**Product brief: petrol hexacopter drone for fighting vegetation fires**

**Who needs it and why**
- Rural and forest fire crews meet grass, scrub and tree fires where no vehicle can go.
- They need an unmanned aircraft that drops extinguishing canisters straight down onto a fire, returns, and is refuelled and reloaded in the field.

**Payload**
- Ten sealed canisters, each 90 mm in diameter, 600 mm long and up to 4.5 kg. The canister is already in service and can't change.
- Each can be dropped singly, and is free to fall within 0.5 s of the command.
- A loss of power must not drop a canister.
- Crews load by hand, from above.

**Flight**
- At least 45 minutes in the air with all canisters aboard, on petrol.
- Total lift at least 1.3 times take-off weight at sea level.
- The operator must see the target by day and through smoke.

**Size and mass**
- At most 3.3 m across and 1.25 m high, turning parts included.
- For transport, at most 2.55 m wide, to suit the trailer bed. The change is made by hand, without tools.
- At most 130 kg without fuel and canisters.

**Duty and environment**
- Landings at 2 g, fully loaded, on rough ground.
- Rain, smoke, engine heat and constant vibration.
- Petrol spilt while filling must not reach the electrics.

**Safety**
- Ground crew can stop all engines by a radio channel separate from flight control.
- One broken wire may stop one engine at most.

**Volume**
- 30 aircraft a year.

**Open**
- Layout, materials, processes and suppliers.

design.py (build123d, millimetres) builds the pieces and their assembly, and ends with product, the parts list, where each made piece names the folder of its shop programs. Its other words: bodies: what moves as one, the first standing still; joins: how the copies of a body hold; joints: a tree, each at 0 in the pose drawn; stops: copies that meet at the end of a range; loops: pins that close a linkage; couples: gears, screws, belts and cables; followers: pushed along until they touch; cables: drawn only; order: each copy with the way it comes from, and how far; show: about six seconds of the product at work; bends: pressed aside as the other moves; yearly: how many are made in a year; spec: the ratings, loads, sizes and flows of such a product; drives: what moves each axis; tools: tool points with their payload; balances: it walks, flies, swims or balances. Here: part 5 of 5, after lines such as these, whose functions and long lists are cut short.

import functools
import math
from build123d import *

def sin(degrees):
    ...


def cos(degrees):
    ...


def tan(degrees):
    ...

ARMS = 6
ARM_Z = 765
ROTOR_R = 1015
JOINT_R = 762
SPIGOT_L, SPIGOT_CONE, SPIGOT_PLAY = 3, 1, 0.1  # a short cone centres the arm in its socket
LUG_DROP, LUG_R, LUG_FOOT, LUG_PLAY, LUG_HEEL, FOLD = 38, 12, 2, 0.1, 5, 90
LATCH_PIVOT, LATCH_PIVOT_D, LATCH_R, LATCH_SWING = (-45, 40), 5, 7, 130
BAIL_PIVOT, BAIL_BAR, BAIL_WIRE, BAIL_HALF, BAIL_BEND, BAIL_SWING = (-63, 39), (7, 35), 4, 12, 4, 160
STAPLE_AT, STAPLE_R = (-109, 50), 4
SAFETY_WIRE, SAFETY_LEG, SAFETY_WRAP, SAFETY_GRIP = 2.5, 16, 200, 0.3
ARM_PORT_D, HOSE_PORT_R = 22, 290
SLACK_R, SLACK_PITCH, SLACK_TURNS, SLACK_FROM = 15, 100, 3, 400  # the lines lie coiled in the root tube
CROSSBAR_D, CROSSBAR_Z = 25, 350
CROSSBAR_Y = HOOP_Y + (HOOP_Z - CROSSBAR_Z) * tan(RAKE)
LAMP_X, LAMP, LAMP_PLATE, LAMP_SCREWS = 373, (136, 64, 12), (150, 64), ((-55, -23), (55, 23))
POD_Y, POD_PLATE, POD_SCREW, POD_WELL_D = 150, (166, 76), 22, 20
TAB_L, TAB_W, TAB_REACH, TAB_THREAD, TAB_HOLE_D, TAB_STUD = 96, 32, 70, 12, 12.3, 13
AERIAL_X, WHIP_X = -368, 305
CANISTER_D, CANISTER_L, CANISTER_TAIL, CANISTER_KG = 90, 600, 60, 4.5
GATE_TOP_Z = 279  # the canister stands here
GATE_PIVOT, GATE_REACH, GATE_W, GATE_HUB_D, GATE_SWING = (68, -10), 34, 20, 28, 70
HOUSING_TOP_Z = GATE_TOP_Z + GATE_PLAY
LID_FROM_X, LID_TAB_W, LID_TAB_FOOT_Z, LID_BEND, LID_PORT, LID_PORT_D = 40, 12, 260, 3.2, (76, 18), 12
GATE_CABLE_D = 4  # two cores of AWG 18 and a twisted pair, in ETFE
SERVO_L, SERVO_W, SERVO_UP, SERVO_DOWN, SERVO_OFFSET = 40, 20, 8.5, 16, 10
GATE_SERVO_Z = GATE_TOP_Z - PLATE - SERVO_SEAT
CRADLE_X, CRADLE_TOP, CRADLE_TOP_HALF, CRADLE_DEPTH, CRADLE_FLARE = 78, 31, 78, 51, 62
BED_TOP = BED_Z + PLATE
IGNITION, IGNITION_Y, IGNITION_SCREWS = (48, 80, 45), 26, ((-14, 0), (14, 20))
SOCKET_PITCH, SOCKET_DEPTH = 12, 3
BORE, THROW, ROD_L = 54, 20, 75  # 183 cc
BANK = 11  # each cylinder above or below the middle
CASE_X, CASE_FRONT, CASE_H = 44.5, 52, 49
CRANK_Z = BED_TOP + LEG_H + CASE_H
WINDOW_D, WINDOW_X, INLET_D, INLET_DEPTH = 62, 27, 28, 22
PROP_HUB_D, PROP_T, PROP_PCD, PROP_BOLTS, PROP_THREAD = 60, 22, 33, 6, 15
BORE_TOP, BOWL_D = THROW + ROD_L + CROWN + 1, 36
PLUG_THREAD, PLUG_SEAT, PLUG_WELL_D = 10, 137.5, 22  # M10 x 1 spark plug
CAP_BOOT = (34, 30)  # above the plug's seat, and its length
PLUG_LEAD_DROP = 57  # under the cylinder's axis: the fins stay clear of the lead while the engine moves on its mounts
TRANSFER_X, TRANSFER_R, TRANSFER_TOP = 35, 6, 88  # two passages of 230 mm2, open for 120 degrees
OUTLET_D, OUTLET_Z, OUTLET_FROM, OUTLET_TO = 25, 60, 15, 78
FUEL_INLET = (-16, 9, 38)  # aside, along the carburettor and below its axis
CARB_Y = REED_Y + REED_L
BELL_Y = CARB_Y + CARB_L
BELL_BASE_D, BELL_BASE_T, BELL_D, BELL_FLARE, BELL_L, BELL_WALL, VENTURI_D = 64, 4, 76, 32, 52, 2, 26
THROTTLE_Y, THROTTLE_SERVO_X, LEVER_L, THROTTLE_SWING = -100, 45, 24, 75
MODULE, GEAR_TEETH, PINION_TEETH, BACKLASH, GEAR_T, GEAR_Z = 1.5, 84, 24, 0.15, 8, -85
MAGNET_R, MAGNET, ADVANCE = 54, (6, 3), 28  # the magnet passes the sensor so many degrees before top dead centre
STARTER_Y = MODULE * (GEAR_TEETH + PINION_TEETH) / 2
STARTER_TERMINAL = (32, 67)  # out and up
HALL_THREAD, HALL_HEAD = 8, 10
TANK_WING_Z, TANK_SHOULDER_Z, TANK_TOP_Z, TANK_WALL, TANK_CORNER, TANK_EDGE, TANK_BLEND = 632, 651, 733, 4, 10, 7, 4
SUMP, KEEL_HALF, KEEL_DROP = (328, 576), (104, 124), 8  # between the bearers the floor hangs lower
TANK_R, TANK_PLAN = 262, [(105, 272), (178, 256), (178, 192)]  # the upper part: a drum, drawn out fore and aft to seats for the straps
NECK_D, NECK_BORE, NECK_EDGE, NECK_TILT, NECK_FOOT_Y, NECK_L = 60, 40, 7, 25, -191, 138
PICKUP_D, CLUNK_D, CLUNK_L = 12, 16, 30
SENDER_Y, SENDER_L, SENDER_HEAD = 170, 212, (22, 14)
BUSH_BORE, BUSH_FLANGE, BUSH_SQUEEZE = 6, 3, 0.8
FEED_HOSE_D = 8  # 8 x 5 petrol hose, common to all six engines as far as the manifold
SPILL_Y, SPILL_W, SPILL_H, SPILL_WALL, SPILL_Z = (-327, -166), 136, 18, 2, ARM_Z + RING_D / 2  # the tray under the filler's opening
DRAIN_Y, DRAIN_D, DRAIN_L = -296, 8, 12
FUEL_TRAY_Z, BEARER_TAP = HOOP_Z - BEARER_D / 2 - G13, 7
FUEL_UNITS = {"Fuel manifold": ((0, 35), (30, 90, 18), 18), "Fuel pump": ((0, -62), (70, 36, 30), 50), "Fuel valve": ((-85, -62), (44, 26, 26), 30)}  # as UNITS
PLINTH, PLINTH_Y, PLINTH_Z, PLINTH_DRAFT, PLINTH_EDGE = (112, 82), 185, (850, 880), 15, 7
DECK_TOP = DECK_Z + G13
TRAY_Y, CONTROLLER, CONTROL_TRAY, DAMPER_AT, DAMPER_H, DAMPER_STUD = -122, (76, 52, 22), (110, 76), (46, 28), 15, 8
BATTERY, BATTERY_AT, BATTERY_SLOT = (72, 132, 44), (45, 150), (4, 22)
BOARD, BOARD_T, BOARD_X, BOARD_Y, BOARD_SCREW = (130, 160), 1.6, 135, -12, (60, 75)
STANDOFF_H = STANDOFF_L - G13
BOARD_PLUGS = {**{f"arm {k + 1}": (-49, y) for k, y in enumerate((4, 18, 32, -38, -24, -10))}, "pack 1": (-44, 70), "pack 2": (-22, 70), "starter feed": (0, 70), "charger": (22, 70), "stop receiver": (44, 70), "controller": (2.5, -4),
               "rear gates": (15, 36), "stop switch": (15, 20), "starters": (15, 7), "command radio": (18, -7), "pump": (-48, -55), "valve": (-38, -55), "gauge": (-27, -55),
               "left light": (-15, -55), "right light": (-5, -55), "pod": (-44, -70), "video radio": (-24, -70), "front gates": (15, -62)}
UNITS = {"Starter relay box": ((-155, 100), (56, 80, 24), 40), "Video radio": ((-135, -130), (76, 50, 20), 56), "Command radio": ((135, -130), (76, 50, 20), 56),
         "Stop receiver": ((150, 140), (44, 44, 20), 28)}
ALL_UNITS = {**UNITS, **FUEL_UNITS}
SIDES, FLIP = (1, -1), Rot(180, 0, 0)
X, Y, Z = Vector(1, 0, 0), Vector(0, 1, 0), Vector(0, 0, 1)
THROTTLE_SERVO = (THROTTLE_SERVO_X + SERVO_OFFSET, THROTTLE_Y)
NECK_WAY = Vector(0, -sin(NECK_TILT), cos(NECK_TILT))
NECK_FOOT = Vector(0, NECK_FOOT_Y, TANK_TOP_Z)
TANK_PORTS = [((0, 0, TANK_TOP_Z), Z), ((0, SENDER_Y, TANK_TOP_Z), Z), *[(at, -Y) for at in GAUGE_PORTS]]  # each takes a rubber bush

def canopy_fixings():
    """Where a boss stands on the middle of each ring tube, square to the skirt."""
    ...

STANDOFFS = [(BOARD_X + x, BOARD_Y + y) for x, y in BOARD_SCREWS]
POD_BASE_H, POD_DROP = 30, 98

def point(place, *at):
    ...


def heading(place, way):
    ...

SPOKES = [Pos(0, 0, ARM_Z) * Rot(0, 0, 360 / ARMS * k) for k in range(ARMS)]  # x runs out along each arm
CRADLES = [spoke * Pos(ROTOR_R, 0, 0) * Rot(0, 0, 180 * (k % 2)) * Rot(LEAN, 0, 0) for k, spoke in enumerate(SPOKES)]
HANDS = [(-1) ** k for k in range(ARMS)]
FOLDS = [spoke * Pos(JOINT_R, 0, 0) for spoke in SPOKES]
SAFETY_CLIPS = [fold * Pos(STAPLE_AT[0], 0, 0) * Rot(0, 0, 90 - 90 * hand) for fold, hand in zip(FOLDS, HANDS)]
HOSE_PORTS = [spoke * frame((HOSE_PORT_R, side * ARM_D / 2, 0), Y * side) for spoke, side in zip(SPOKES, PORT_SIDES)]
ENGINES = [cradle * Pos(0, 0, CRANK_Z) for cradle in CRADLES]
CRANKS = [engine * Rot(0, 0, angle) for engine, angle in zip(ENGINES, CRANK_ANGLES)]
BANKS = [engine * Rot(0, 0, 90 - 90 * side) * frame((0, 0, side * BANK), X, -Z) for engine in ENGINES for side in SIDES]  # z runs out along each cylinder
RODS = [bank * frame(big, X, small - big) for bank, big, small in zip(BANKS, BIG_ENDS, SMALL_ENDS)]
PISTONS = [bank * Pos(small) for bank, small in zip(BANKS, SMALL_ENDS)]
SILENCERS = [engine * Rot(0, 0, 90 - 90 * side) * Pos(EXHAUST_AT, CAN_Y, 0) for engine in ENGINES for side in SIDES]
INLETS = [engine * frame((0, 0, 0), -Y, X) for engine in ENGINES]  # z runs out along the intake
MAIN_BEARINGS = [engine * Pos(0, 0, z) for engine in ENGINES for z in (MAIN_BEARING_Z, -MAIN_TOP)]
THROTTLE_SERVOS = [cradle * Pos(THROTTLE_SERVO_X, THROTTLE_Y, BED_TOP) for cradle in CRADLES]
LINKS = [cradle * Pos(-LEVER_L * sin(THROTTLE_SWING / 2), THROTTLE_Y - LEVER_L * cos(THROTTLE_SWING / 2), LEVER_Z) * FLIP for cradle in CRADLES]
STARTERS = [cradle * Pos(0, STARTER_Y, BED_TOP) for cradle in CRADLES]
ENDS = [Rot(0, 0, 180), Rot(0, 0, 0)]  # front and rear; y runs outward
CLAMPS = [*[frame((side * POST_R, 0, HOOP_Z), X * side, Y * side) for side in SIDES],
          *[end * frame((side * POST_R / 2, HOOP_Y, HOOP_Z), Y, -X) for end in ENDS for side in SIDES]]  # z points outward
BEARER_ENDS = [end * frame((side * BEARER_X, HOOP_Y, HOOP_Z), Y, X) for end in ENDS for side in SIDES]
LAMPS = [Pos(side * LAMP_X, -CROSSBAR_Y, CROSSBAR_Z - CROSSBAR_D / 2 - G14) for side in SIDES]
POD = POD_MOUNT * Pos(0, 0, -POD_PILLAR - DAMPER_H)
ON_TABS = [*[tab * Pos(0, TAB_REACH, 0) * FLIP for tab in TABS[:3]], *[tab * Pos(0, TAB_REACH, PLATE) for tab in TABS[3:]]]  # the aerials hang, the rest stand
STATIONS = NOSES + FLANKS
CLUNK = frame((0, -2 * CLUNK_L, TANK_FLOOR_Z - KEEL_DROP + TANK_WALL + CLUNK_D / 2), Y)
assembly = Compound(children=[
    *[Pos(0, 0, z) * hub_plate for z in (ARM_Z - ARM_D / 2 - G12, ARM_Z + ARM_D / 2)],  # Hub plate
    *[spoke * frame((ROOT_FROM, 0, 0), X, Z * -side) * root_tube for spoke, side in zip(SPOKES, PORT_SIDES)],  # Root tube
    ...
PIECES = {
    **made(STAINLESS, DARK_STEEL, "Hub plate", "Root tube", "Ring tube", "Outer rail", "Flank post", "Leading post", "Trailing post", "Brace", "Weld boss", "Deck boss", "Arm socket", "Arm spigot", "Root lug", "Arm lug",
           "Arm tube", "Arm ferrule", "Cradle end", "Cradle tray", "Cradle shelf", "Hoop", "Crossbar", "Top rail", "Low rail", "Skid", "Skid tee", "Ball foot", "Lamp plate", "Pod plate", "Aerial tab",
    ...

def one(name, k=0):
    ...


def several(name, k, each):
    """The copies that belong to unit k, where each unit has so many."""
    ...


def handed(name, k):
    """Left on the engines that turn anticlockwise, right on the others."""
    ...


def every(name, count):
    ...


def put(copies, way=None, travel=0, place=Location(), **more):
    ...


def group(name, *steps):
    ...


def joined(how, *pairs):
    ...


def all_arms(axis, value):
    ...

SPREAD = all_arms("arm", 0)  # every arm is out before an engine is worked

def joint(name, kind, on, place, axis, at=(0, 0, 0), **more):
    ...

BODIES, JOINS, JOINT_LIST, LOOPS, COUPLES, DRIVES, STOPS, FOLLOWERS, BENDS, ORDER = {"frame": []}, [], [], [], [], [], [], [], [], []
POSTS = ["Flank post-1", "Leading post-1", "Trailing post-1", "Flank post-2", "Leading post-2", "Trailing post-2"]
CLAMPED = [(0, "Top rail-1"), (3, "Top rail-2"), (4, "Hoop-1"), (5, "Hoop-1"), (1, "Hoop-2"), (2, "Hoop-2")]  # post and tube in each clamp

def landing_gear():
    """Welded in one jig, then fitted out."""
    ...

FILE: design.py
def tank():
    bushes = ["Pickup bush-1", *every("Tank bush", len(TANK_PORTS) - 1)]
    joined("press", *[(bush, "Tank-1") for bush in bushes], ("Level sender-1", bushes[1]), *[("Level tube-1", bush) for bush in bushes[2:]])
    joined("weld", ("Filler spout-1", "Tank-1"))  # spun in
    joined("rests", ("Pickup filter-1", "Tank-1"))
    joined("tie", *[(strap, piece) for strap in every("Tank strap", 2) for piece in ("Tank-1", *every("Tank bearer", 2))])
    return [*[put(washer, Z * side, 15, place) for n, place in enumerate(BEARER_ENDS) for washer, side in zip(several("Saddle washer", n, 2), SIDES)],
            put(every("Tank bearer", 2), Z, 40), *[put(one("Bearer screw", n), Z, 60, place) for n, place in enumerate(BEARER_ENDS)],
            group("fuel tray", put("Fuel tray-1"), put([one(name) for name in FUEL_UNITS], -Z, 20), put(every("Fuel unit screw", 2 * len(FUEL_UNITS)), Z, 15)),
            {"put": ["@fuel tray"], "path": [(0, 0, -50), (-230, 0, 0), (0, -600, 0)]}, put(every("Fuel tray screw", 4), -Z, 15),
            group("tank", put("Tank-1"), put("Filler spout-1", NECK_WAY, 15), put(bushes[:2], Z, 20), put(bushes[2:], -Y, 20), put("Level tube-1", -Y, 25), put("Level sender-1", Z, SENDER_L + 10),
                  {"put": ["Pickup filter-1"], "path": [tuple(NECK_FOOT - NECK_WAY * 50 - Vector(point(CLUNK, 0, 0, CLUNK_L / 2))), tuple(NECK_WAY * (NECK_L + 110))]}),
            put("@tank", Z, 100), put(every("Tank strap", 2), in_place="tied")]


def centre_frame():
    steps = [put("Hub plate-1"), put("Root tube-1", Z, 40)]
    for k, spoke in enumerate(SPOKES):
        root, after = one("Root tube", k), one("Root tube", (k + 1) % ARMS)
        joined("weld", (root, "Hub plate-1"), (root, "Hub plate-2"), (one("Ring tube", k), root), (one("Ring tube", k), after), (POSTS[k], root), (one("Brace", k), root), (one("Brace", k), POSTS[k]),
               (one("Arm socket", k), root), (one("Latch base", k), root), *[(piece, one("Arm socket", k)) for piece in (one("Latch base", k), *several("Root lug", k, 2))], (one("Deck boss", k), "Hub plate-2"))
        if k:
            steps.append(put(root, Z, 40))
    steps += [put(one("Ring tube", k), Vector(cos(30), sin(30), 0), 420, spoke) for k, spoke in enumerate(SPOKES)]
    for n, k in enumerate((1, 4)):
        joined("weld", (one("Outer rail", n), one("Root tube", k)), (one("Outer rail", n), one("Root tube", k + 1)))
        steps.append(put(one("Outer rail", n), Vector(cos(30), sin(30), 0), 100, SPOKES[k]))
    steps += [put("Hub plate-2", Z, 30), put(POSTS, -Z, 40)]
    for k, spoke in enumerate(SPOKES):
        steps += [put(one("Brace", k), Vector(1, 0, -1).normalized(), 60, spoke), put(one("Arm socket", k), X, 50, spoke)]
    steps += [put(every("Root lug", 2 * ARMS), -Z, 20), put(every("Deck boss", ARMS), Z, 20)]
    for n, place in enumerate(canopy_fixings()):
        joined("weld", (one("Weld boss", n), one("Ring tube", n)))
        steps.append(put(one("Weld boss", n), place.z_dir, 20))
    for k, port in enumerate(HOSE_PORTS):
        joined("snap", (one("Arm grommet", 2 * ARMS + k), one("Root tube", k)))
        steps.append(put(one("Arm grommet", 2 * ARMS + k), Z, 20, port))
    joined("press", ("Neck seal-1", "Tank-1"), ("Neck seal-1", "Spill tray-1"))
    steps = [group("centre frame", *steps), put("@centre frame", Z, 400), put("Spill tray-1", NECK_WAY, 160), put("Neck seal-1", NECK_WAY, 120)]
    for n, (place, (k, tube)) in enumerate(zip(CLAMPS, CLAMPED)):
        joined("clamp", *[(one(half, n), held) for half in ("Clamp cap", "Clamp back") for held in (POSTS[k], tube)])
        steps += [put(one("Clamp back", n), -Z, 25, place), put(one("Clamp cap", n), Z, 25, place), put(several("Clamp screw", n, 3), Z, 45, place)]
    return steps


def silencer(b):
    """Welded in a jig and leak tested."""
    can, bank, place = one(("High silencer can", "Low silencer can")[b % 2], b // 2), BANKS[b], SILENCERS[b]
    lids, tubes, stub, flange, outlet = several("Silencer lid", b, 2), several("Silencer cross tube", b, 2), one("Silencer stub", b), one("Silencer flange", b), one("Silencer outlet", b)
    joined("weld", *[(piece, can) for piece in (*lids, *tubes, stub, outlet, one("Silencer baffle", b))], *[(piece, flange) for piece in (*tubes, stub)])
    return [group(f"silencer {b + 1}", put(can), put(one("Silencer baffle", b), Z, 55, place), put([*tubes, outlet], Y, 80, bank), put(stub, -Y, 20, bank), put(flange, -Y, 15, bank), *[put(lid, Z * -side, 10, place) for lid, side in zip(lids, SIDES)]),
            put(one("Exhaust gasket", b), Y, 15, bank), put(f"@silencer {b + 1}", Y, 40, bank), put(several("Silencer screw", b, 2), Y, 90, bank)]


def engine(k):
    place, n, hand = ENGINES[k], k + 1, (-1) ** k
    rotor, upper, lower = f"rotor {n}", one("Upper crankcase", k), one("Lower crankcase", k)
    outer, inner = [[one(f"Bearing {which} ring", k), *several(f"Main bearing {which} ring", k, 2)] for which in ("outer", "inner")]
    seals, keys, nuts, link_screws = [several(name, k, 2) for name in ("Shaft seal", "Shaft key", "Shaft nut", "Link screw")]
    BODIES[rotor] = [*[one(name, k) for name in ("Upper crank", "Crank centre", "Lower crank", "Starter gear", "Timing magnet", "Propeller hub", "Propeller washer")],
                     *inner, *keys, *nuts, *several("Thrust washer", k, 4), handed("propeller", k), *several("Propeller screw", k, PROP_BOLTS)]
    joint(rotor, "hinge", f"arm {n}", place, Z * hand, after=SPREAD)
    DRIVES.append({"joint": rotor, "by": [upper, one("Upper crank", k)], "rated": 16, "peak": 20, "speed": 33000})
    joined("press", (outer[0], upper), (outer[1], upper), (outer[2], lower), (seals[0], upper), (seals[1], lower), (inner[0], one("Upper crank", k)), (inner[1], one("Upper crank", k)), (inner[2], one("Lower crank", k)),
           (one("Crank centre", k), one("Upper crank", k)), (one("Crank centre", k), one("Lower crank", k)), *[(dowel, lower) for dowel in several("Case dowel", k, 2)], (one("Air filter", k), one("Intake bell", k)),
           (one("Propeller hub", k), one("Upper crank", k)), (one("Starter gear", k), one("Lower crank", k)))
    joined("glue", (one("Timing magnet", k), one("Starter gear", k)))
    joined("clamp", (one("Filter clip", k), one("Air filter", k)))

    BODIES[f"pinion {n}"] = [handed("starter pinion", k)]
    joint(f"pinion {n}", "hinge", f"arm {n}", STARTERS[k], Z * hand)
    COUPLES.append({"follows": f"pinion {n}", "drive": rotor, "ratio": -GEAR_TEETH / PINION_TEETH, "between": [handed("starter pinion", k), one("Starter gear", k)]})  # only while it starts

    BODIES[f"throttle {n}"] = [one("Servo output", k), one("Throttle horn", k), one("Horn screw", k), link_screws[1]]
    BODIES[f"link {n}"], BODIES[f"butterfly {n}"] = [one("Throttle link", k)], [one("Throttle", k), link_screws[0]]
    joint(f"throttle {n}", "hinge", f"arm {n}", THROTTLE_SERVOS[k], Z, range=[0, THROTTLE_SWING], after=SPREAD)
    joint(f"link {n}", "hinge", f"throttle {n}", LINKS[k], Z, (THROTTLE_SERVO_X, 0, 3))
    joint(f"butterfly {n}", "hinge", f"arm {n}", place, Z, (0, THROTTLE_Y, 0))
    LOOPS.append({"between": [f"link {n}", f"butterfly {n}"], "at": point(LINKS[k], 0, 0, 3), "axis": heading(place, Z)})
    DRIVES.append({"joint": f"throttle {n}", "by": [one("Servo case", k), one("Servo output", k)], "rated": 1.2, "peak": 2, "speed": 1000})

    crank_steps, cylinder_steps = [put(one("Crank centre", k))], []
    for b, side, half in zip((2 * k, 2 * k + 1), SIDES, ("Upper crank", "Lower crank")):
        bank, rod, piston, clips = BANKS[b], f"rod {b + 1}", f"piston {b + 1}", several("Pin clip", b, 2)
        BODIES[rod] = [one(name, b) for name in ("Connecting rod", "Big end cage", "Small end cage")]
        BODIES[piston] = [one("Piston", b), one("Piston pin", b), *clips, *several("Piston ring", b, 2), one("Ring peg", b)]
        joint(rod, "hinge", rotor, RODS[b], Z)
        joint(piston, "slide", f"arm {n}", PISTONS[b], Z)
        LOOPS.append({"between": [rod, piston], "at": point(PISTONS[b], 0, 0, 0), "axis": heading(place, Z)})
        joined("press", (one("Plug cap", b), one("Spark plug", b)), (one("Ring peg", b), one("Piston", b)))
        near, far = several("Thrust washer", b, 2)
        crank_steps += [put(piece, Z * side, 30, place) for piece in (near, one("Big end cage", b), one("Connecting rod", b), far, one(half, k))]
        cylinder_steps += [put(one("Small end cage", b), X, 20, bank), put(one("Base gasket", b), Z, 80, bank),
                           group(f"pegged piston {b + 1}", put(one("Piston", b)), put(one("Ring peg", b), Z, 15, bank), put(several("Piston ring", b, 2), in_place="opened")), put(f"@pegged piston {b + 1}", Z, 40, bank),
                           put(one("Piston pin", b), -X, 55, bank), *[put(clip, X * way, 10, bank) for clip, way in zip(clips, SIDES)], put(one("Cylinder", b), Z, 90, bank),
                           put(several("Cylinder screw", b, 4), Z, 120, bank), put(one("Spark plug", b), Z, 30, bank), put(one("Plug cap", b), Z, 25, bank)]

    def fit(copies, way, travel):
        return put(one(copies, k) if isinstance(copies, str) else copies, way, travel, place)

    return [group(f"engine {n}",
                  put(lower), fit(several("Case dowel", k, 2), Z, 15), group(f"crankshaft {n}", *crank_steps, fit([outer[2], inner[2]], -Z, 125)), put(f"@crankshaft {n}", Z, 110, place),
                  group(f"nose {n}", put(upper), fit([outer[0], inner[0]], -Z, 100), fit([outer[1], inner[1]], -Z, 50)), put(f"@nose {n}", Z, 155, place), fit(seals[:1], Z, 60), fit(seals[1:], -Z, 60),
                  group(f"plate {n}", put(one("Engine plate", k)), fit("Hall sensor", Z, 20)), put(f"@plate {n}", -Z, 50, place), fit(several("Case bolt", k, 4), -Z, 100),
                  put(keys[1:], -X, 10, CRANKS[k]), group(f"gear {n}", put(one("Starter gear", k)), fit("Timing magnet", Z, 10)), put(f"@gear {n}", -Z, 35, place), fit(nuts[1:], -Z, 20),
                  fit([handed("starter", k), handed("starter pinion", k)], Z, 160), fit(several("Starter screw", k, 2), Z, 20),
                  fit([one("Servo case", k), one("Servo output", k)], Z, 40), fit(several("Servo screw", k, 2), Z, 15), fit("Throttle horn", Z, 15), fit("Horn screw", Z, 15),
                  *cylinder_steps, *silencer(2 * k), *silencer(2 * k + 1),
                  fit("Inlet gasket", -Y, 30), fit("Reed block", -Y, 30), fit([one("Carburettor", k), one("Throttle", k)], -Y, 40), fit("Intake bell", -Y, 30), fit(several("Carburettor screw", k, 2), -Y, 130),
                  fit("Throttle link", -Z, 20), fit(link_screws, -Z, 20),
                  group(f"filter {n}", put(one("Air filter", k)), fit("Filter clip", Y, 20)), put(f"@filter {n}", -Y, 25, place),
                  put(keys[:1], X, 10, CRANKS[k]), fit("Propeller hub", Z, 50), fit(nuts[:1], Z, 20)),
            put(f"@engine {n}", Z, 60, place), fit(several("Plate screw", k, 4), Z, 20)]


def copies_in(steps):
    return [copy for step in steps for copy in (copies_in(step["steps"]) if "group" in step else step["put"]) if not copy.startswith("@")]


def latch(k):
    """The safety clip is drawn, the lever thrown and the bail lifted off its keeper; then the arm folds down."""
    fold, n, (base, lever, bail, keeper) = FOLDS[k], k + 1, [one(f"Latch {name}", k) for name in ("base", "lever", "bail", "keeper")]
    BODIES[f"clip {n}"], BODIES[f"latch {n}"], BODIES[f"bail {n}"] = [one("Safety clip", k)], [lever], [bail]
    joint(f"clip {n}", "slide", "frame", SAFETY_CLIPS[k], Y, (0, 0, STAPLE_AT[1]), range=[0, 2 * SAFETY_LEG], loose=True)
    joint(f"latch {n}", "hinge", "frame", fold, Y, (LATCH_PIVOT[0], 0, LATCH_PIVOT[1]), range=[0, LATCH_SWING], holds_by=[one("Safety clip", k), lever])
    joint(f"bail {n}", "hinge", f"latch {n}", fold, -Y, (BAIL_PIVOT[0], 0, BAIL_PIVOT[1]), range=[0, BAIL_SWING])
    joint(f"arm {n}", "hinge", "frame", fold, Y, (0, 0, -LUG_DROP), range=[0, FOLD], after={f"latch {n}": LATCH_SWING}, holds_by=[bail, keeper])
    FOLLOWERS.append({"joint": f"bail {n}", "between": [bail, keeper, base, *[one(name, k) for name in ("Root tube", "Arm socket", "Arm spigot", "Arm tube")]], "toward": -1})
    BENDS.append([one("Safety clip", k), one("Root tube", k)])
    STOPS.extend({"joint": f"{name} {n}", "at": at, "between": pair} for name, at, pair in (
        ("arm", 0, [one("Arm spigot", k), one("Arm socket", k)]), ("arm", FOLD, [one("Arm lug", 2 * k), one("Arm socket", k)]), ("latch", 0, [lever, base]), ("latch", LATCH_SWING, [lever, base])))
    return [{"put": [base, lever, bail], "path": [heading(fold, X * 4), (0, 0, 30)]}, put(one("Safety clip", k), Y, 60, SAFETY_CLIPS[k])]


def arm(k):
    spoke, cradle, tube, spigot, lugs, keeper = SPOKES[k], CRADLES[k], one("Arm tube", k), one("Arm spigot", k), several("Arm lug", k, 2), one("Latch keeper", k)
    ends, shelves = several("Cradle end", k, 2), several("Cradle shelf", k, 2)
    outer_end, inner_end = ends[::(-1) ** k]
    tray, bosses = one("Cradle tray", k), several("Weld boss", len(canopy_fixings()) // 2 + k, 2)
    joined("weld", *[(piece, spigot) for piece in (tube, *lugs, keeper)], (one("Arm ferrule", k), tube), *[(end, piece) for end in ends for piece in (tube, tray, *shelves)], *[(boss, tray) for boss in bosses])
    joined("snap", *[(grommet, tube) for grommet in several("Arm grommet", k, 2)])
    weldment = group(f"arm {k + 1}", put(tube), put(inner_end, X, 180, spoke), put(outer_end, X, 20, spoke), put(spigot, -X, 25, spoke), put(lugs, -Z, 20), put(keeper, Z, 20), put(one("Arm ferrule", k), X, 15, spoke),
                     group(f"tray {k + 1}", put(tray), put(bosses, Z, 30, cradle)), put(f"@tray {k + 1}", -Z, 45, cradle),
                     put(shelves, Z, 20, cradle), *[put(grommet, Y * side, 60, cradle) for grommet, side in zip(several("Arm grommet", k, 2), SIDES)],
                     put(several("Engine mount", k, 4), Z, 20, cradle), put(several("Shelf screw", k, 4), -Z, 20, cradle),
                     put(one("Ignition unit", k), -Z, 20, cradle), put(several("Ignition screw", k, 2), -Z, 60, cradle))
    lock, power = latch(k), engine(k)
    moving = {copy for copies in BODIES.values() for copy in copies}
    BODIES[f"arm {k + 1}"] = [copy for copy in copies_in([weldment, *power]) if copy not in moving]
    return [weldment, put(f"@arm {k + 1}", X, 60, spoke), put(one("Hinge pin", k), -Y, 50, spoke), put(one("Hinge nut", k), Y, 20, spoke), *lock, *power]


def avionics_and_covers():
    joined("glue", ("Flight controller-1", "Controller tray-1"), *[(trim, "Canopy-1") for trim in every("Edge trim", ARMS)])  # foam tape; rubber cement
    joined("tie", *[("Battery strap-1", piece) for piece in ("Deck-1", *every("Battery", 2))])
    joined("press", *[(standoff, "Deck-1") for standoff in every("Board standoff", len(STANDOFFS))])
    steps = [group("deck", put("Deck-1"), put(every("Board standoff", len(STANDOFFS)), -Z, 15), put([one(name) for name in UNITS], Z, 20), put(every("Unit screw", 2 * len(UNITS)), -Z, 15),
                   put(every("Controller damper", 4), Z, 15), put(every("Damper nut", 4), -Z, 15), put("Battery cradle-1", Z, 15), put(every("Cradle screw", 2), -Z, 15)),
             put("@deck", Z, 150), put(every("Deck screw", ARMS), Z, 25), put("Distribution board-1", Z, 20), put(every("Board screw", len(STANDOFFS)), Z, 15),
             put("Controller tray-1", Z, 20), put(every("Damper screw", 4), Z, 15), put("Flight controller-1", Z, 20),
             put(every("Battery", 2), Z, 50), put("Battery strap-1", in_place="tied"),
             group("canopy", put("Canopy-1"), *[put(one("Edge trim", k), X, 15, spoke) for k, spoke in enumerate(SPOKES)], put("Satellite aerial-1", Z, 20), put(every("Aerial screw", 2), -Z, 15)),
             put("@canopy", Z, 200), *[put(one("Canopy screw", n), place.z_dir, 15) for n, place in enumerate(canopy_fixings())], put("Filler cap-1", NECK_WAY, 40)]
    for k, crank in enumerate(CRANKS):
        steps += [put(handed("propeller", k), Z, 20, crank), put(one("Propeller washer", k), Z, 15, crank), put(several("Propeller screw", k, PROP_BOLTS), Z, 45, crank)]
    return steps + [put(every("Canister", len(STATIONS)), Z, 320)]


ORDER += landing_gear() + tank() + centre_frame()
for number in range(ARMS):
    ORDER += arm(number)
ORDER += avionics_and_covers()

for axis_name, carrier, fixed, moving, axis_way, limits in (("pod pan", "frame", "Pod base-1", "Pod pan arm-1", Z, [-150, 150]), ("pod roll", "pod pan", "Pod pan arm-1", "Pod fork-1", Y, [-45, 45]),
                                                            ("pod tilt", "pod roll", "Pod fork-1", "Pod camera-1", -X, [-110, 60])):
    BODIES[axis_name] = [moving]
    joint(axis_name, "hinge", carrier, POD, axis_way, (0, 0, -POD_DROP), range=limits)
    DRIVES.append({"joint": axis_name, "by": [fixed, moving], "rated": 0.15, "peak": 0.3, "speed": 30})


# ================================================================ cables and hoses
# Supply: two 6S packs, 22.2 V 10 Ah, each through a 30 A fuse into the distribution board; either one flies the aircraft. The mean draw is 7.5 A: 128 minutes to a 20% reserve, longer than the 21 kg of fuel last.
#   The main switch turns both packs on and off at their protection boards. They are charged in place from the capped charging socket, through a 7 A fuse each (charger cable).
# Rails, all 22.2 V, each with a fuse of its own and a latching plug on the board; currents are peaks:
#   engines   6 x 1.9 A: each arm's throttle servo, and through the closed contact of its relay (K1 to K6) its CDI unit (arm harness, with that engine's own throttle, speed and cut lines)
#   gates     2 x 7.4 A for 0.2 s: two strings of five servos behind the arming relays K7 and K8, on an RS-485 bus (U2)
#   starters  18 A, one at a time: the relay box (starter feed), whose main contactor hangs on the arming line; a cable to each starter
#   controller 2 x 0.3 A, one for each of its inputs; command radio 0.2 A; stop receiver 0.1 A; fuel pump 0.5 A (the carburettors draw through its bypass if it fails)
#   payload   2.8 A: gimbal pod with its three motors and encoders, video radio, two work lights (a cable each), and 5 V 0.1 A from U1 for the bus driver and the fuel gauge
# Sensors: each Hall sensor and head probe goes to its CDI unit, which sends speed and both head temperatures as serial data on the arm harness's speed line; the satellite aerial goes to the controller.
# Stop: the stop switch and the stop receiver, which has a radio channel of its own, each do two things. They open the arming line (0.2 A), which takes the power from starters and gates and tells the controller,
#   and they close both poles of the kill line (0.3 A), which opens K1 to K6 and shuts the fuel valve. So no single broken or chafed wire stops the engines in the air.
#   While the rotors turn, the aircraft is stopped by radio; the switch is latched before anyone loads or refuels it.
# An arm's two leads and its hose run through the hollow joint; their coil in the root tube gives the 55 mm that folding takes.
# All runs are tied to the tubes every 100 mm, and every hose end is clipped; slack, ties, clips and the other plugs are left out
CABLES, HOSE, ON_CROSSBAR, PAST_TANK = [], "#33383b rubber", CROSSBAR_Z + CROSSBAR_D / 2 + 2, SUMP[1] / 2 + 7

def run(d, *corners, place=Location(), on="frame"):
    """Straight runs, each corner rounded to three and a half diameters."""
    corners = [Vector(point(place, *corner)) for corner in corners]
    ways = [(end - start).normalized() for start, end in zip(corners, corners[1:])]
    through = [(corners[0], ways[0])]
    for corner, before, after in zip(corners[1:], ways, ways[1:]):
        reach = 3.5 * d * tan(before.get_angle(after) / 2)
        through += [(corner - before * reach, before), (corner + after * reach, after)]
    return [(on, at, way) for at, way in (*through, (corners[-1], ways[-1]))]


def lay(d, through, finish):
    CABLES.append({"d": d, "finish": finish, "through": [[on, [round(v, 2) for v in at], [round(v, 4) for v in way]] for on, at, way in through]})


def cable(d, *corners, finish="black rubber", **where):
    lay(d, run(d, *corners, **where), finish)


def deck(x, y, up):
    return (x, y, DECK_TOP + up)


def from_board(plug, up):
    """The lead rises clear of its plug before it bends."""
    x, y = BOARD_PLUGS[plug]
    return [deck(BOARD_X + x, BOARD_Y + y, z) for z in (STANDOFF_H + BOARD_T, up)]


def unit_face(name, side, along, up):
    """A point on the side of a unit that looks toward `side`, so far from the deck or the fuel tray."""
    (x, y), size, _ = ALL_UNITS[name]
    return (x + side.X * size[0] / 2 + abs(side.Y) * along, y + side.Y * size[1] / 2 + abs(side.X) * along, DECK_TOP + up if name in UNITS else FUEL_TRAY_Z - up)


def moved(at, way):
    return tuple(Vector(at) + way)


def in_arm(k, r, y, z):
    """At radius r, y aside of the arm's axis and z over it, as the cradle sees them."""
    return point(CRADLES[k], (r - ROTOR_R) * HANDS[k], y, z)


def through_the_fold(k, inboard, y, z, at_the_engine, finish):
    """Coiled in the root tube, through the joint, along the arm and out at a side port."""
    def coil(turns):
        angle = math.degrees(math.atan2(z, y)) + 360 * turns
        return Vector(in_arm(k, SLACK_FROM + SLACK_PITCH * turns, SLACK_R * cos(angle), SLACK_R * sin(angle)))

    slack = [("frame", coil(n / 4), (coil(n / 4 + 0.01) - coil(n / 4 - 0.01)).normalized()) for n in range(4 * SLACK_TURNS + 1)]
    mouth = ("frame", in_arm(k, JOINT_R - SPIGOT_L, y, z), heading(SPOKES[k], X))
    outboard = run(6, ((JOINT_R + SPIGOT_L - ROTOR_R) * HANDS[k], y, z), (0, y, z), *at_the_engine, place=CRADLES[k], on=f"arm {k + 1}")
    lay(6, [*run(6, *inboard, in_arm(k, SLACK_FROM - SLACK_PITCH / 2, y, z)), *slack, mouth, *outboard], finish)


def fuel_line(k):
    """In one length from the manifold, up beside the tank, in at the root tube's side and on to the carburettor."""
    riser, inlet_y, y = point(HOSE_PORTS[k], 0, 0, 31), -CARB_Y - FUEL_INLET[1], -10
    side = math.copysign(1, riser[0])
    start = unit_face("Fuel manifold", X * side, 20 * sin(360 / ARMS * k), 9)
    if k % 3:
        way = [(side * 125, *start[1:]), (*riser[:2], start[2])]
    else:  # close under the tank's wing
        wall, under = side * (SUMP[0] / 2 + 6), TANK_WING_Z - 6
        way = [moved(start, X * side * 110), (wall, riser[1], start[2]), (wall, riser[1], under), (side * (TANK_R + 10), riser[1], under)]
    through_the_fold(k, [start, *way, riser, in_arm(k, HOSE_PORT_R, y, 0)], y, 0, [(0, -50, 0), (FUEL_INLET[0], inlet_y, 0), (FUEL_INLET[0], inlet_y, CRANK_Z - FUEL_INLET[2])], HOSE)


def down_the_arm(k, on_deck, r, z, at_the_engine, finish="black rubber"):
    """Down the well at radius r, and out along the arm, z over its axis."""
    y = 7.5
    foot = in_arm(k, r, y, z)
    through_the_fold(k, [*on_deck, (*foot[:2], on_deck[-1][2]), foot], y, z, at_the_engine, finish)


def wire_engine(k):
    on_arm, row = {"place": CRADLES[k], "on": f"arm {k + 1}"}, (1, 3, 5, 0, 2, 4)[k] - 2.5
    socket_z, rear, front = -CRADLE_DEPTH - IGNITION[2] / 2, IGNITION_Y + IGNITION[1] / 2 - SOCKET_DEPTH, IGNITION_Y - IGNITION[1] / 2 + SOCKET_DEPTH
    terminal_y, start = STARTER_Y + STARTER_TERMINAL[0], unit_face("Starter relay box", -Y, 8 * row, 14)
    down_the_arm(k, from_board(f"arm {k + 1}", 50), 22, -4, [(0, rear + 26, -4), (0, rear + 26, socket_z), (0, rear, socket_z)])
    down_the_arm(k, [start, deck(start[0], 8 * row, 14), deck(-80, 8 * row, 40)], 30, 4, [(0, terminal_y, 4), (0, terminal_y, BED_TOP + STARTER_TERMINAL[1] - 3.5)], "red rubber")
    fuel_line(k)
    for side in SIDES:  # plug leads
        x, z = side * (PLUG_SEAT + CAP_BOOT[0]), CRANK_Z + side * BANK  # under the fins, then down the cradle's end
        cable(5, (x, 0, z - CAP_BOOT[1]), (x, 0, z - PLUG_LEAD_DROP), (side * 86, 0, z - PLUG_LEAD_DROP), (side * 86, 34, 8), (side * 86, 34, -58), (side * 50, rear + 22, socket_z), (side * SOCKET_PITCH, rear + 22, socket_z),
              (side * SOCKET_PITCH, rear, socket_z), **on_arm)
    hall_z = BED_TOP + HALL_HEAD / 2
    cable(3, (-6, -MAGNET_R, hall_z), (-32, -MAGNET_R, hall_z), (-32, -86, hall_z), (-32, -86, 10), (-SOCKET_PITCH, -40, socket_z), (-SOCKET_PITCH, front, socket_z), **on_arm)
    cable(3, (*THROTTLE_SERVO, BED_TOP - SERVO_DOWN), (*THROTTLE_SERVO, 22), (SOCKET_PITCH, -40, socket_z), (SOCKET_PITCH, front, socket_z), **on_arm)


def wire_gates(end, on_deck, stations):
    """One string: down behind a nose station, then from servo to servo along a flank."""
    def lid(n, side):
        return [point(STATIONS[n], LID_PORT[0], LID_PORT[1] + side * GATE_CABLE_D / 2, z) for z in (GATE_SERVO_Z + SERVO_UP, HOUSING_TOP_Z + 20)]

    def via(*corners):
        return [point(end, *corner) for corner in corners]

    cable(GATE_CABLE_D, *on_deck, *via(deck(-80, 282, 8), (-80, 282, 750), (-40, PAST_TANK, 715), (-40, PAST_TANK, 380), (-54, 395, 372), (-58, 478, 305)), *lid(stations[0], -1)[::-1])
    cable(GATE_CABLE_D, *lid(stations[0], 1), *via((-63, 482, 305), (-60, 398, 367), (-90, CROSSBAR_Y, ON_CROSSBAR), (-350, CROSSBAR_Y, ON_CROSSBAR), (-350, 325, ON_CROSSBAR), (-352, 275, 305)), *lid(stations[1], 1)[::-1])
    for n, after in zip(stations[1:], stations[2:]):
        cable(GATE_CABLE_D, *lid(n, -1), *lid(after, 1)[::-1])


for number in range(ARMS):
    wire_engine(number)

FRONT_LANE, REAR_LANE = [deck(80, -120, 42), deck(80, -175, 8), deck(80, -235, 8)], [deck(160, 62, 38), deck(104, 125, 8), deck(104, 235, 8)]
PAST_THE_FILLER = [deck(80, -280, 8), (80, -280, 750)]
wire_gates(ENDS[0], from_board("front gates", 42) + FRONT_LANE, (0, 2, 3, 4, 5))
wire_gates(ENDS[1], from_board("rear gates", 42) + REAR_LANE, (1, 9, 8, 7, 6))

# fuel: from the pickup between two root tubes and down past the tank's wing, to valve, pump and manifold; the spill tray's drain
VALVE_INLET = unit_face("Fuel valve", Y, 0, 19)
cable(FEED_HOSE_D, point(CLUNK, 0, 0, CLUNK_L), (0, 0, CLUNK.position.Z), (0, 0, ARM_Z), (-232, 142, ARM_Z), (-232, 142, 628), (-150, 160, VALVE_INLET[2]), moved(VALVE_INLET, Y * 150), VALVE_INLET, finish=HOSE)
cable(FEED_HOSE_D, unit_face("Fuel valve", X, 0, 13), unit_face("Fuel pump", -X, 0, 13), finish=HOSE)
cable(FEED_HOSE_D, unit_face("Fuel pump", Y, 0, 9), unit_face("Fuel manifold", -Y, 0, 9), finish=HOSE)
cable(DRAIN_D + 2, (0, DRAIN_Y, SPILL_Z - DRAIN_L), (0, DRAIN_Y, CROSSBAR_Z), finish=HOSE)

# packs and deck units
PACK_FRONT, RELAY_BOX_H = BATTERY_AT[1] - BATTERY[1] / 2, UNITS["Starter relay box"][1][2]
for number, (side, way) in enumerate(zip(SIDES, ([], [deck(60, 30, 60)]))):
    cable(6, *[deck(side * BATTERY_AT[0], PACK_FRONT - out, up) for out, up in ((0, 16), (24, 16), (24, 60))], *way, *from_board(f"pack {number + 1}", 60)[::-1], finish="red rubber")
cable(6, *from_board("starter feed", 58), deck(80, 10, 68), deck(-70, 40, 68), deck(-140, 80, 50), deck(-140, 80, RELAY_BOX_H), finish="red rubber")
cable(3, *from_board("starters", 42), deck(60, 45, 46), deck(-140, 68, 40), deck(-140, 68, RELAY_BOX_H))
cable(5, *from_board("controller", 46), deck(64, -62, 46), deck(64, TRAY_Y, 30), deck(CONTROLLER[0] / 2, TRAY_Y, 30))
cable(3, deck(0, TRAY_Y + CONTROLLER[1] / 2, 32), deck(0, -75, 32), deck(0, -30, 76), deck(0, 70, 76), deck(0, 120, 54), deck(0, PLINTH_Y, 54), (0, PLINTH_Y, PLINTH_Z[1]))
for name, side in (("video radio", -1), ("command radio", 1)):
    cable(3, *from_board(name, 46), deck(side * 120, -115, 46), deck(side * 120, -115, UNITS[name.capitalize()][1][2]))
cable(4, *from_board("stop receiver", 42), deck(150, 135, 42), deck(150, 135, UNITS["Stop receiver"][1][2]))

# below the deck
VIDEO_STUD, COMMAND_STUD, RECEIVER_STUD, STOP_STUD, _, CHARGE_STUD = [point(place, 0, 0, -TAB_STUD) for place in ON_TABS]
for side in SIDES:  # from each pack to the main switch
    x, stud = side * BATTERY_AT[0], point(ON_TABS[4], side * 2.5, 0, -TAB_STUD)
    cable(3, deck(x, PACK_FRONT + BATTERY[1], 14), deck(x, 258, 14), (x, PAST_TANK, 720), (stud[0], PAST_TANK, 600), (stud[0], PAST_TANK, 484), (*stud[:2], 484), stud, finish="red rubber")
cable(5, *from_board("charger", 45), *REAR_LANE[1:], deck(-20, 284, 8), (-20, PAST_TANK, 700), (-20, PAST_TANK, 476), (*CHARGE_STUD[:2], 476), CHARGE_STUD, finish="red rubber")
cable(3, unit_face("Video radio", -X, 12, 4), deck(-205, -118, 4), deck(-238, -50, 4), deck(-238, 50, 4), deck(-185, 160, 4), deck(-115, 232, 4), deck(-60, 292, 4), (-60, 292, 532), (-320, 296, 532), (*VIDEO_STUD[:2], 532), VIDEO_STUD)
cable(3, unit_face("Command radio", X, 12, 4), deck(205, -118, 4), deck(238, -50, 4), deck(238, 50, 4), deck(185, 160, 4), deck(115, 232, 4), deck(40, PAST_TANK, 4), (40, PAST_TANK, ON_CROSSBAR + 2),
      (100, CROSSBAR_Y, ON_CROSSBAR), (WHIP_X, CROSSBAR_Y, ON_CROSSBAR), (*COMMAND_STUD[:2], ON_CROSSBAR), COMMAND_STUD)
cable(3, unit_face("Stop receiver", Y, -15, 11), deck(130, 292, 4), (130, 292, 532), (320, 296, 532), (*RECEIVER_STUD[:2], 532), RECEIVER_STUD)
cable(4, *from_board("stop switch", 42), *REAR_LANE, deck(70, PAST_TANK, 8), (70, PAST_TANK, 478), (*STOP_STUD[:2], 478), STOP_STUD)
cable(5, *from_board("pod", 45), *FRONT_LANE, *PAST_THE_FILLER, (24, -PAST_TANK, 715), (24, -PAST_TANK, 456), (0, POD_Y, 440), point(POD, 0, 0, 0))
cable(3, *from_board("gauge", 42), deck(0, 41, 42), (0, 41, ARM_Z), (0, SENDER_Y, ARM_Z), (0, SENDER_Y, TANK_TOP_Z + BUSH_FLANGE + SENDER_HEAD[1]))
for name, x in (("pump", 16), ("valve", 11)):
    inlet = unit_face(f"Fuel {name}", -Y, 0, 13)
    cable(3, *from_board(name, 42), *FRONT_LANE, *PAST_THE_FILLER, (x, -PAST_TANK, 715), (x, -PAST_TANK, inlet[2]), moved(inlet, Y * -60), inlet)
for name, side, lamp in (("right light", 1, LAMPS[0]), ("left light", -1, LAMPS[1])):
    inlet = point(lamp, -side * LAMP[0] / 2, 19, -LAMP[2] / 2)
    bend = moved(inlet, X * -side * 25)
    cable(3, *from_board(name, 42), *FRONT_LANE, *PAST_THE_FILLER, (34 + 2 * side, -PAST_TANK, 715), (34 + 2 * side, -PAST_TANK, 374), (side * 95, inlet[1], 374), (side * 130, inlet[1], 353), (*bend[:2], 353), bend, inlet)


DROPPED = (1, 3, 7)
FOLDING = [("clip", 2 * SAFETY_LEG, 0.25), ("latch", LATCH_SWING, 0.4), ("arm", FOLD, 1)]  # for transport: joint, how far, seconds


def all_rotors(turns, throttle):
    return {f"{axis} {k + 1}": value for k in range(ARMS) for axis, value in (("rotor", 360 * turns), ("throttle", throttle))}


product = {
    "name": "Petrol firefighting hexacopter",
    "yearly": 30,
    "balances": True,
    "pieces": PIECES, "bodies": BODIES, "joins": JOINS, "joints": JOINT_LIST, "loops": LOOPS, "couples": COUPLES, "stops": STOPS, "followers": FOLLOWERS, "bends": BENDS, "drives": DRIVES, "order": ORDER,
    "cables": CABLES,
    "tools": [{"on": one("Gate", n), "at": point(station, GATE_PIVOT[0] - GATE_REACH, GATE_PIVOT[1], GATE_TOP_Z), "payload_kg": CANISTER_KG} for n, station in enumerate(STATIONS)],
    "show": [*[{"move": all_arms(axis, value), "seconds": seconds} for axis, value, seconds in FOLDING],
             *[{"move": all_arms(axis, 0), "seconds": seconds} for axis, _, seconds in FOLDING[::-1]],
             {"move": {**all_rotors(1, THROTTLE_SWING), "pod pan": 45, "pod tilt": -60, "pod roll": 25}, "seconds": 1},
             {"move": {**all_rotors(2, 50), "pod pan": 0, "pod tilt": -90, "pod roll": 0, **{f"gate {n}": GATE_SWING for n in DROPPED}}, "seconds": 1, "steady": True},
             {"move": {**all_rotors(3, 50), **{f"canister {n}": GATE_TOP_Z for n in DROPPED}}, "seconds": 1, "steady": True},
             {"move": all_rotors(3.5, 60), "seconds": 0.5, "steady": True}],
    "spec": {"grams": 104000,
             "volts": 22.2,
             "flows": [{"of": "air", "bar": 0.1, "in": point(INLETS[0], 0, 0, BELL_Y + BELL_L - 5), "out": point(INLETS[0], 0, 0, CASE_FRONT - 5), "open": {**SPREAD, "throttle 1": THROTTLE_SWING}, "bore": 8},
                       {"of": "exhaust gas", "bar": 0.3, "in": point(BANKS[0], 0, 0, BORE_TOP + 2), "out": point(SILENCERS[0], 0, OUTLET_TO - 5, OUTLET_Z), "open": {**SPREAD, "rotor 1": 180}, "bore": 8},
                       {"of": "air", "bar": 0.3, "in": point(BANKS[0], TRANSFER_X - TRANSFER_R, -4, WINDOW_X + 5), "out": point(BANKS[0], 0, -BORE / 4, TRANSFER_TOP), "open": {**SPREAD, "rotor 1": 180}, "bore": 6}]},
}
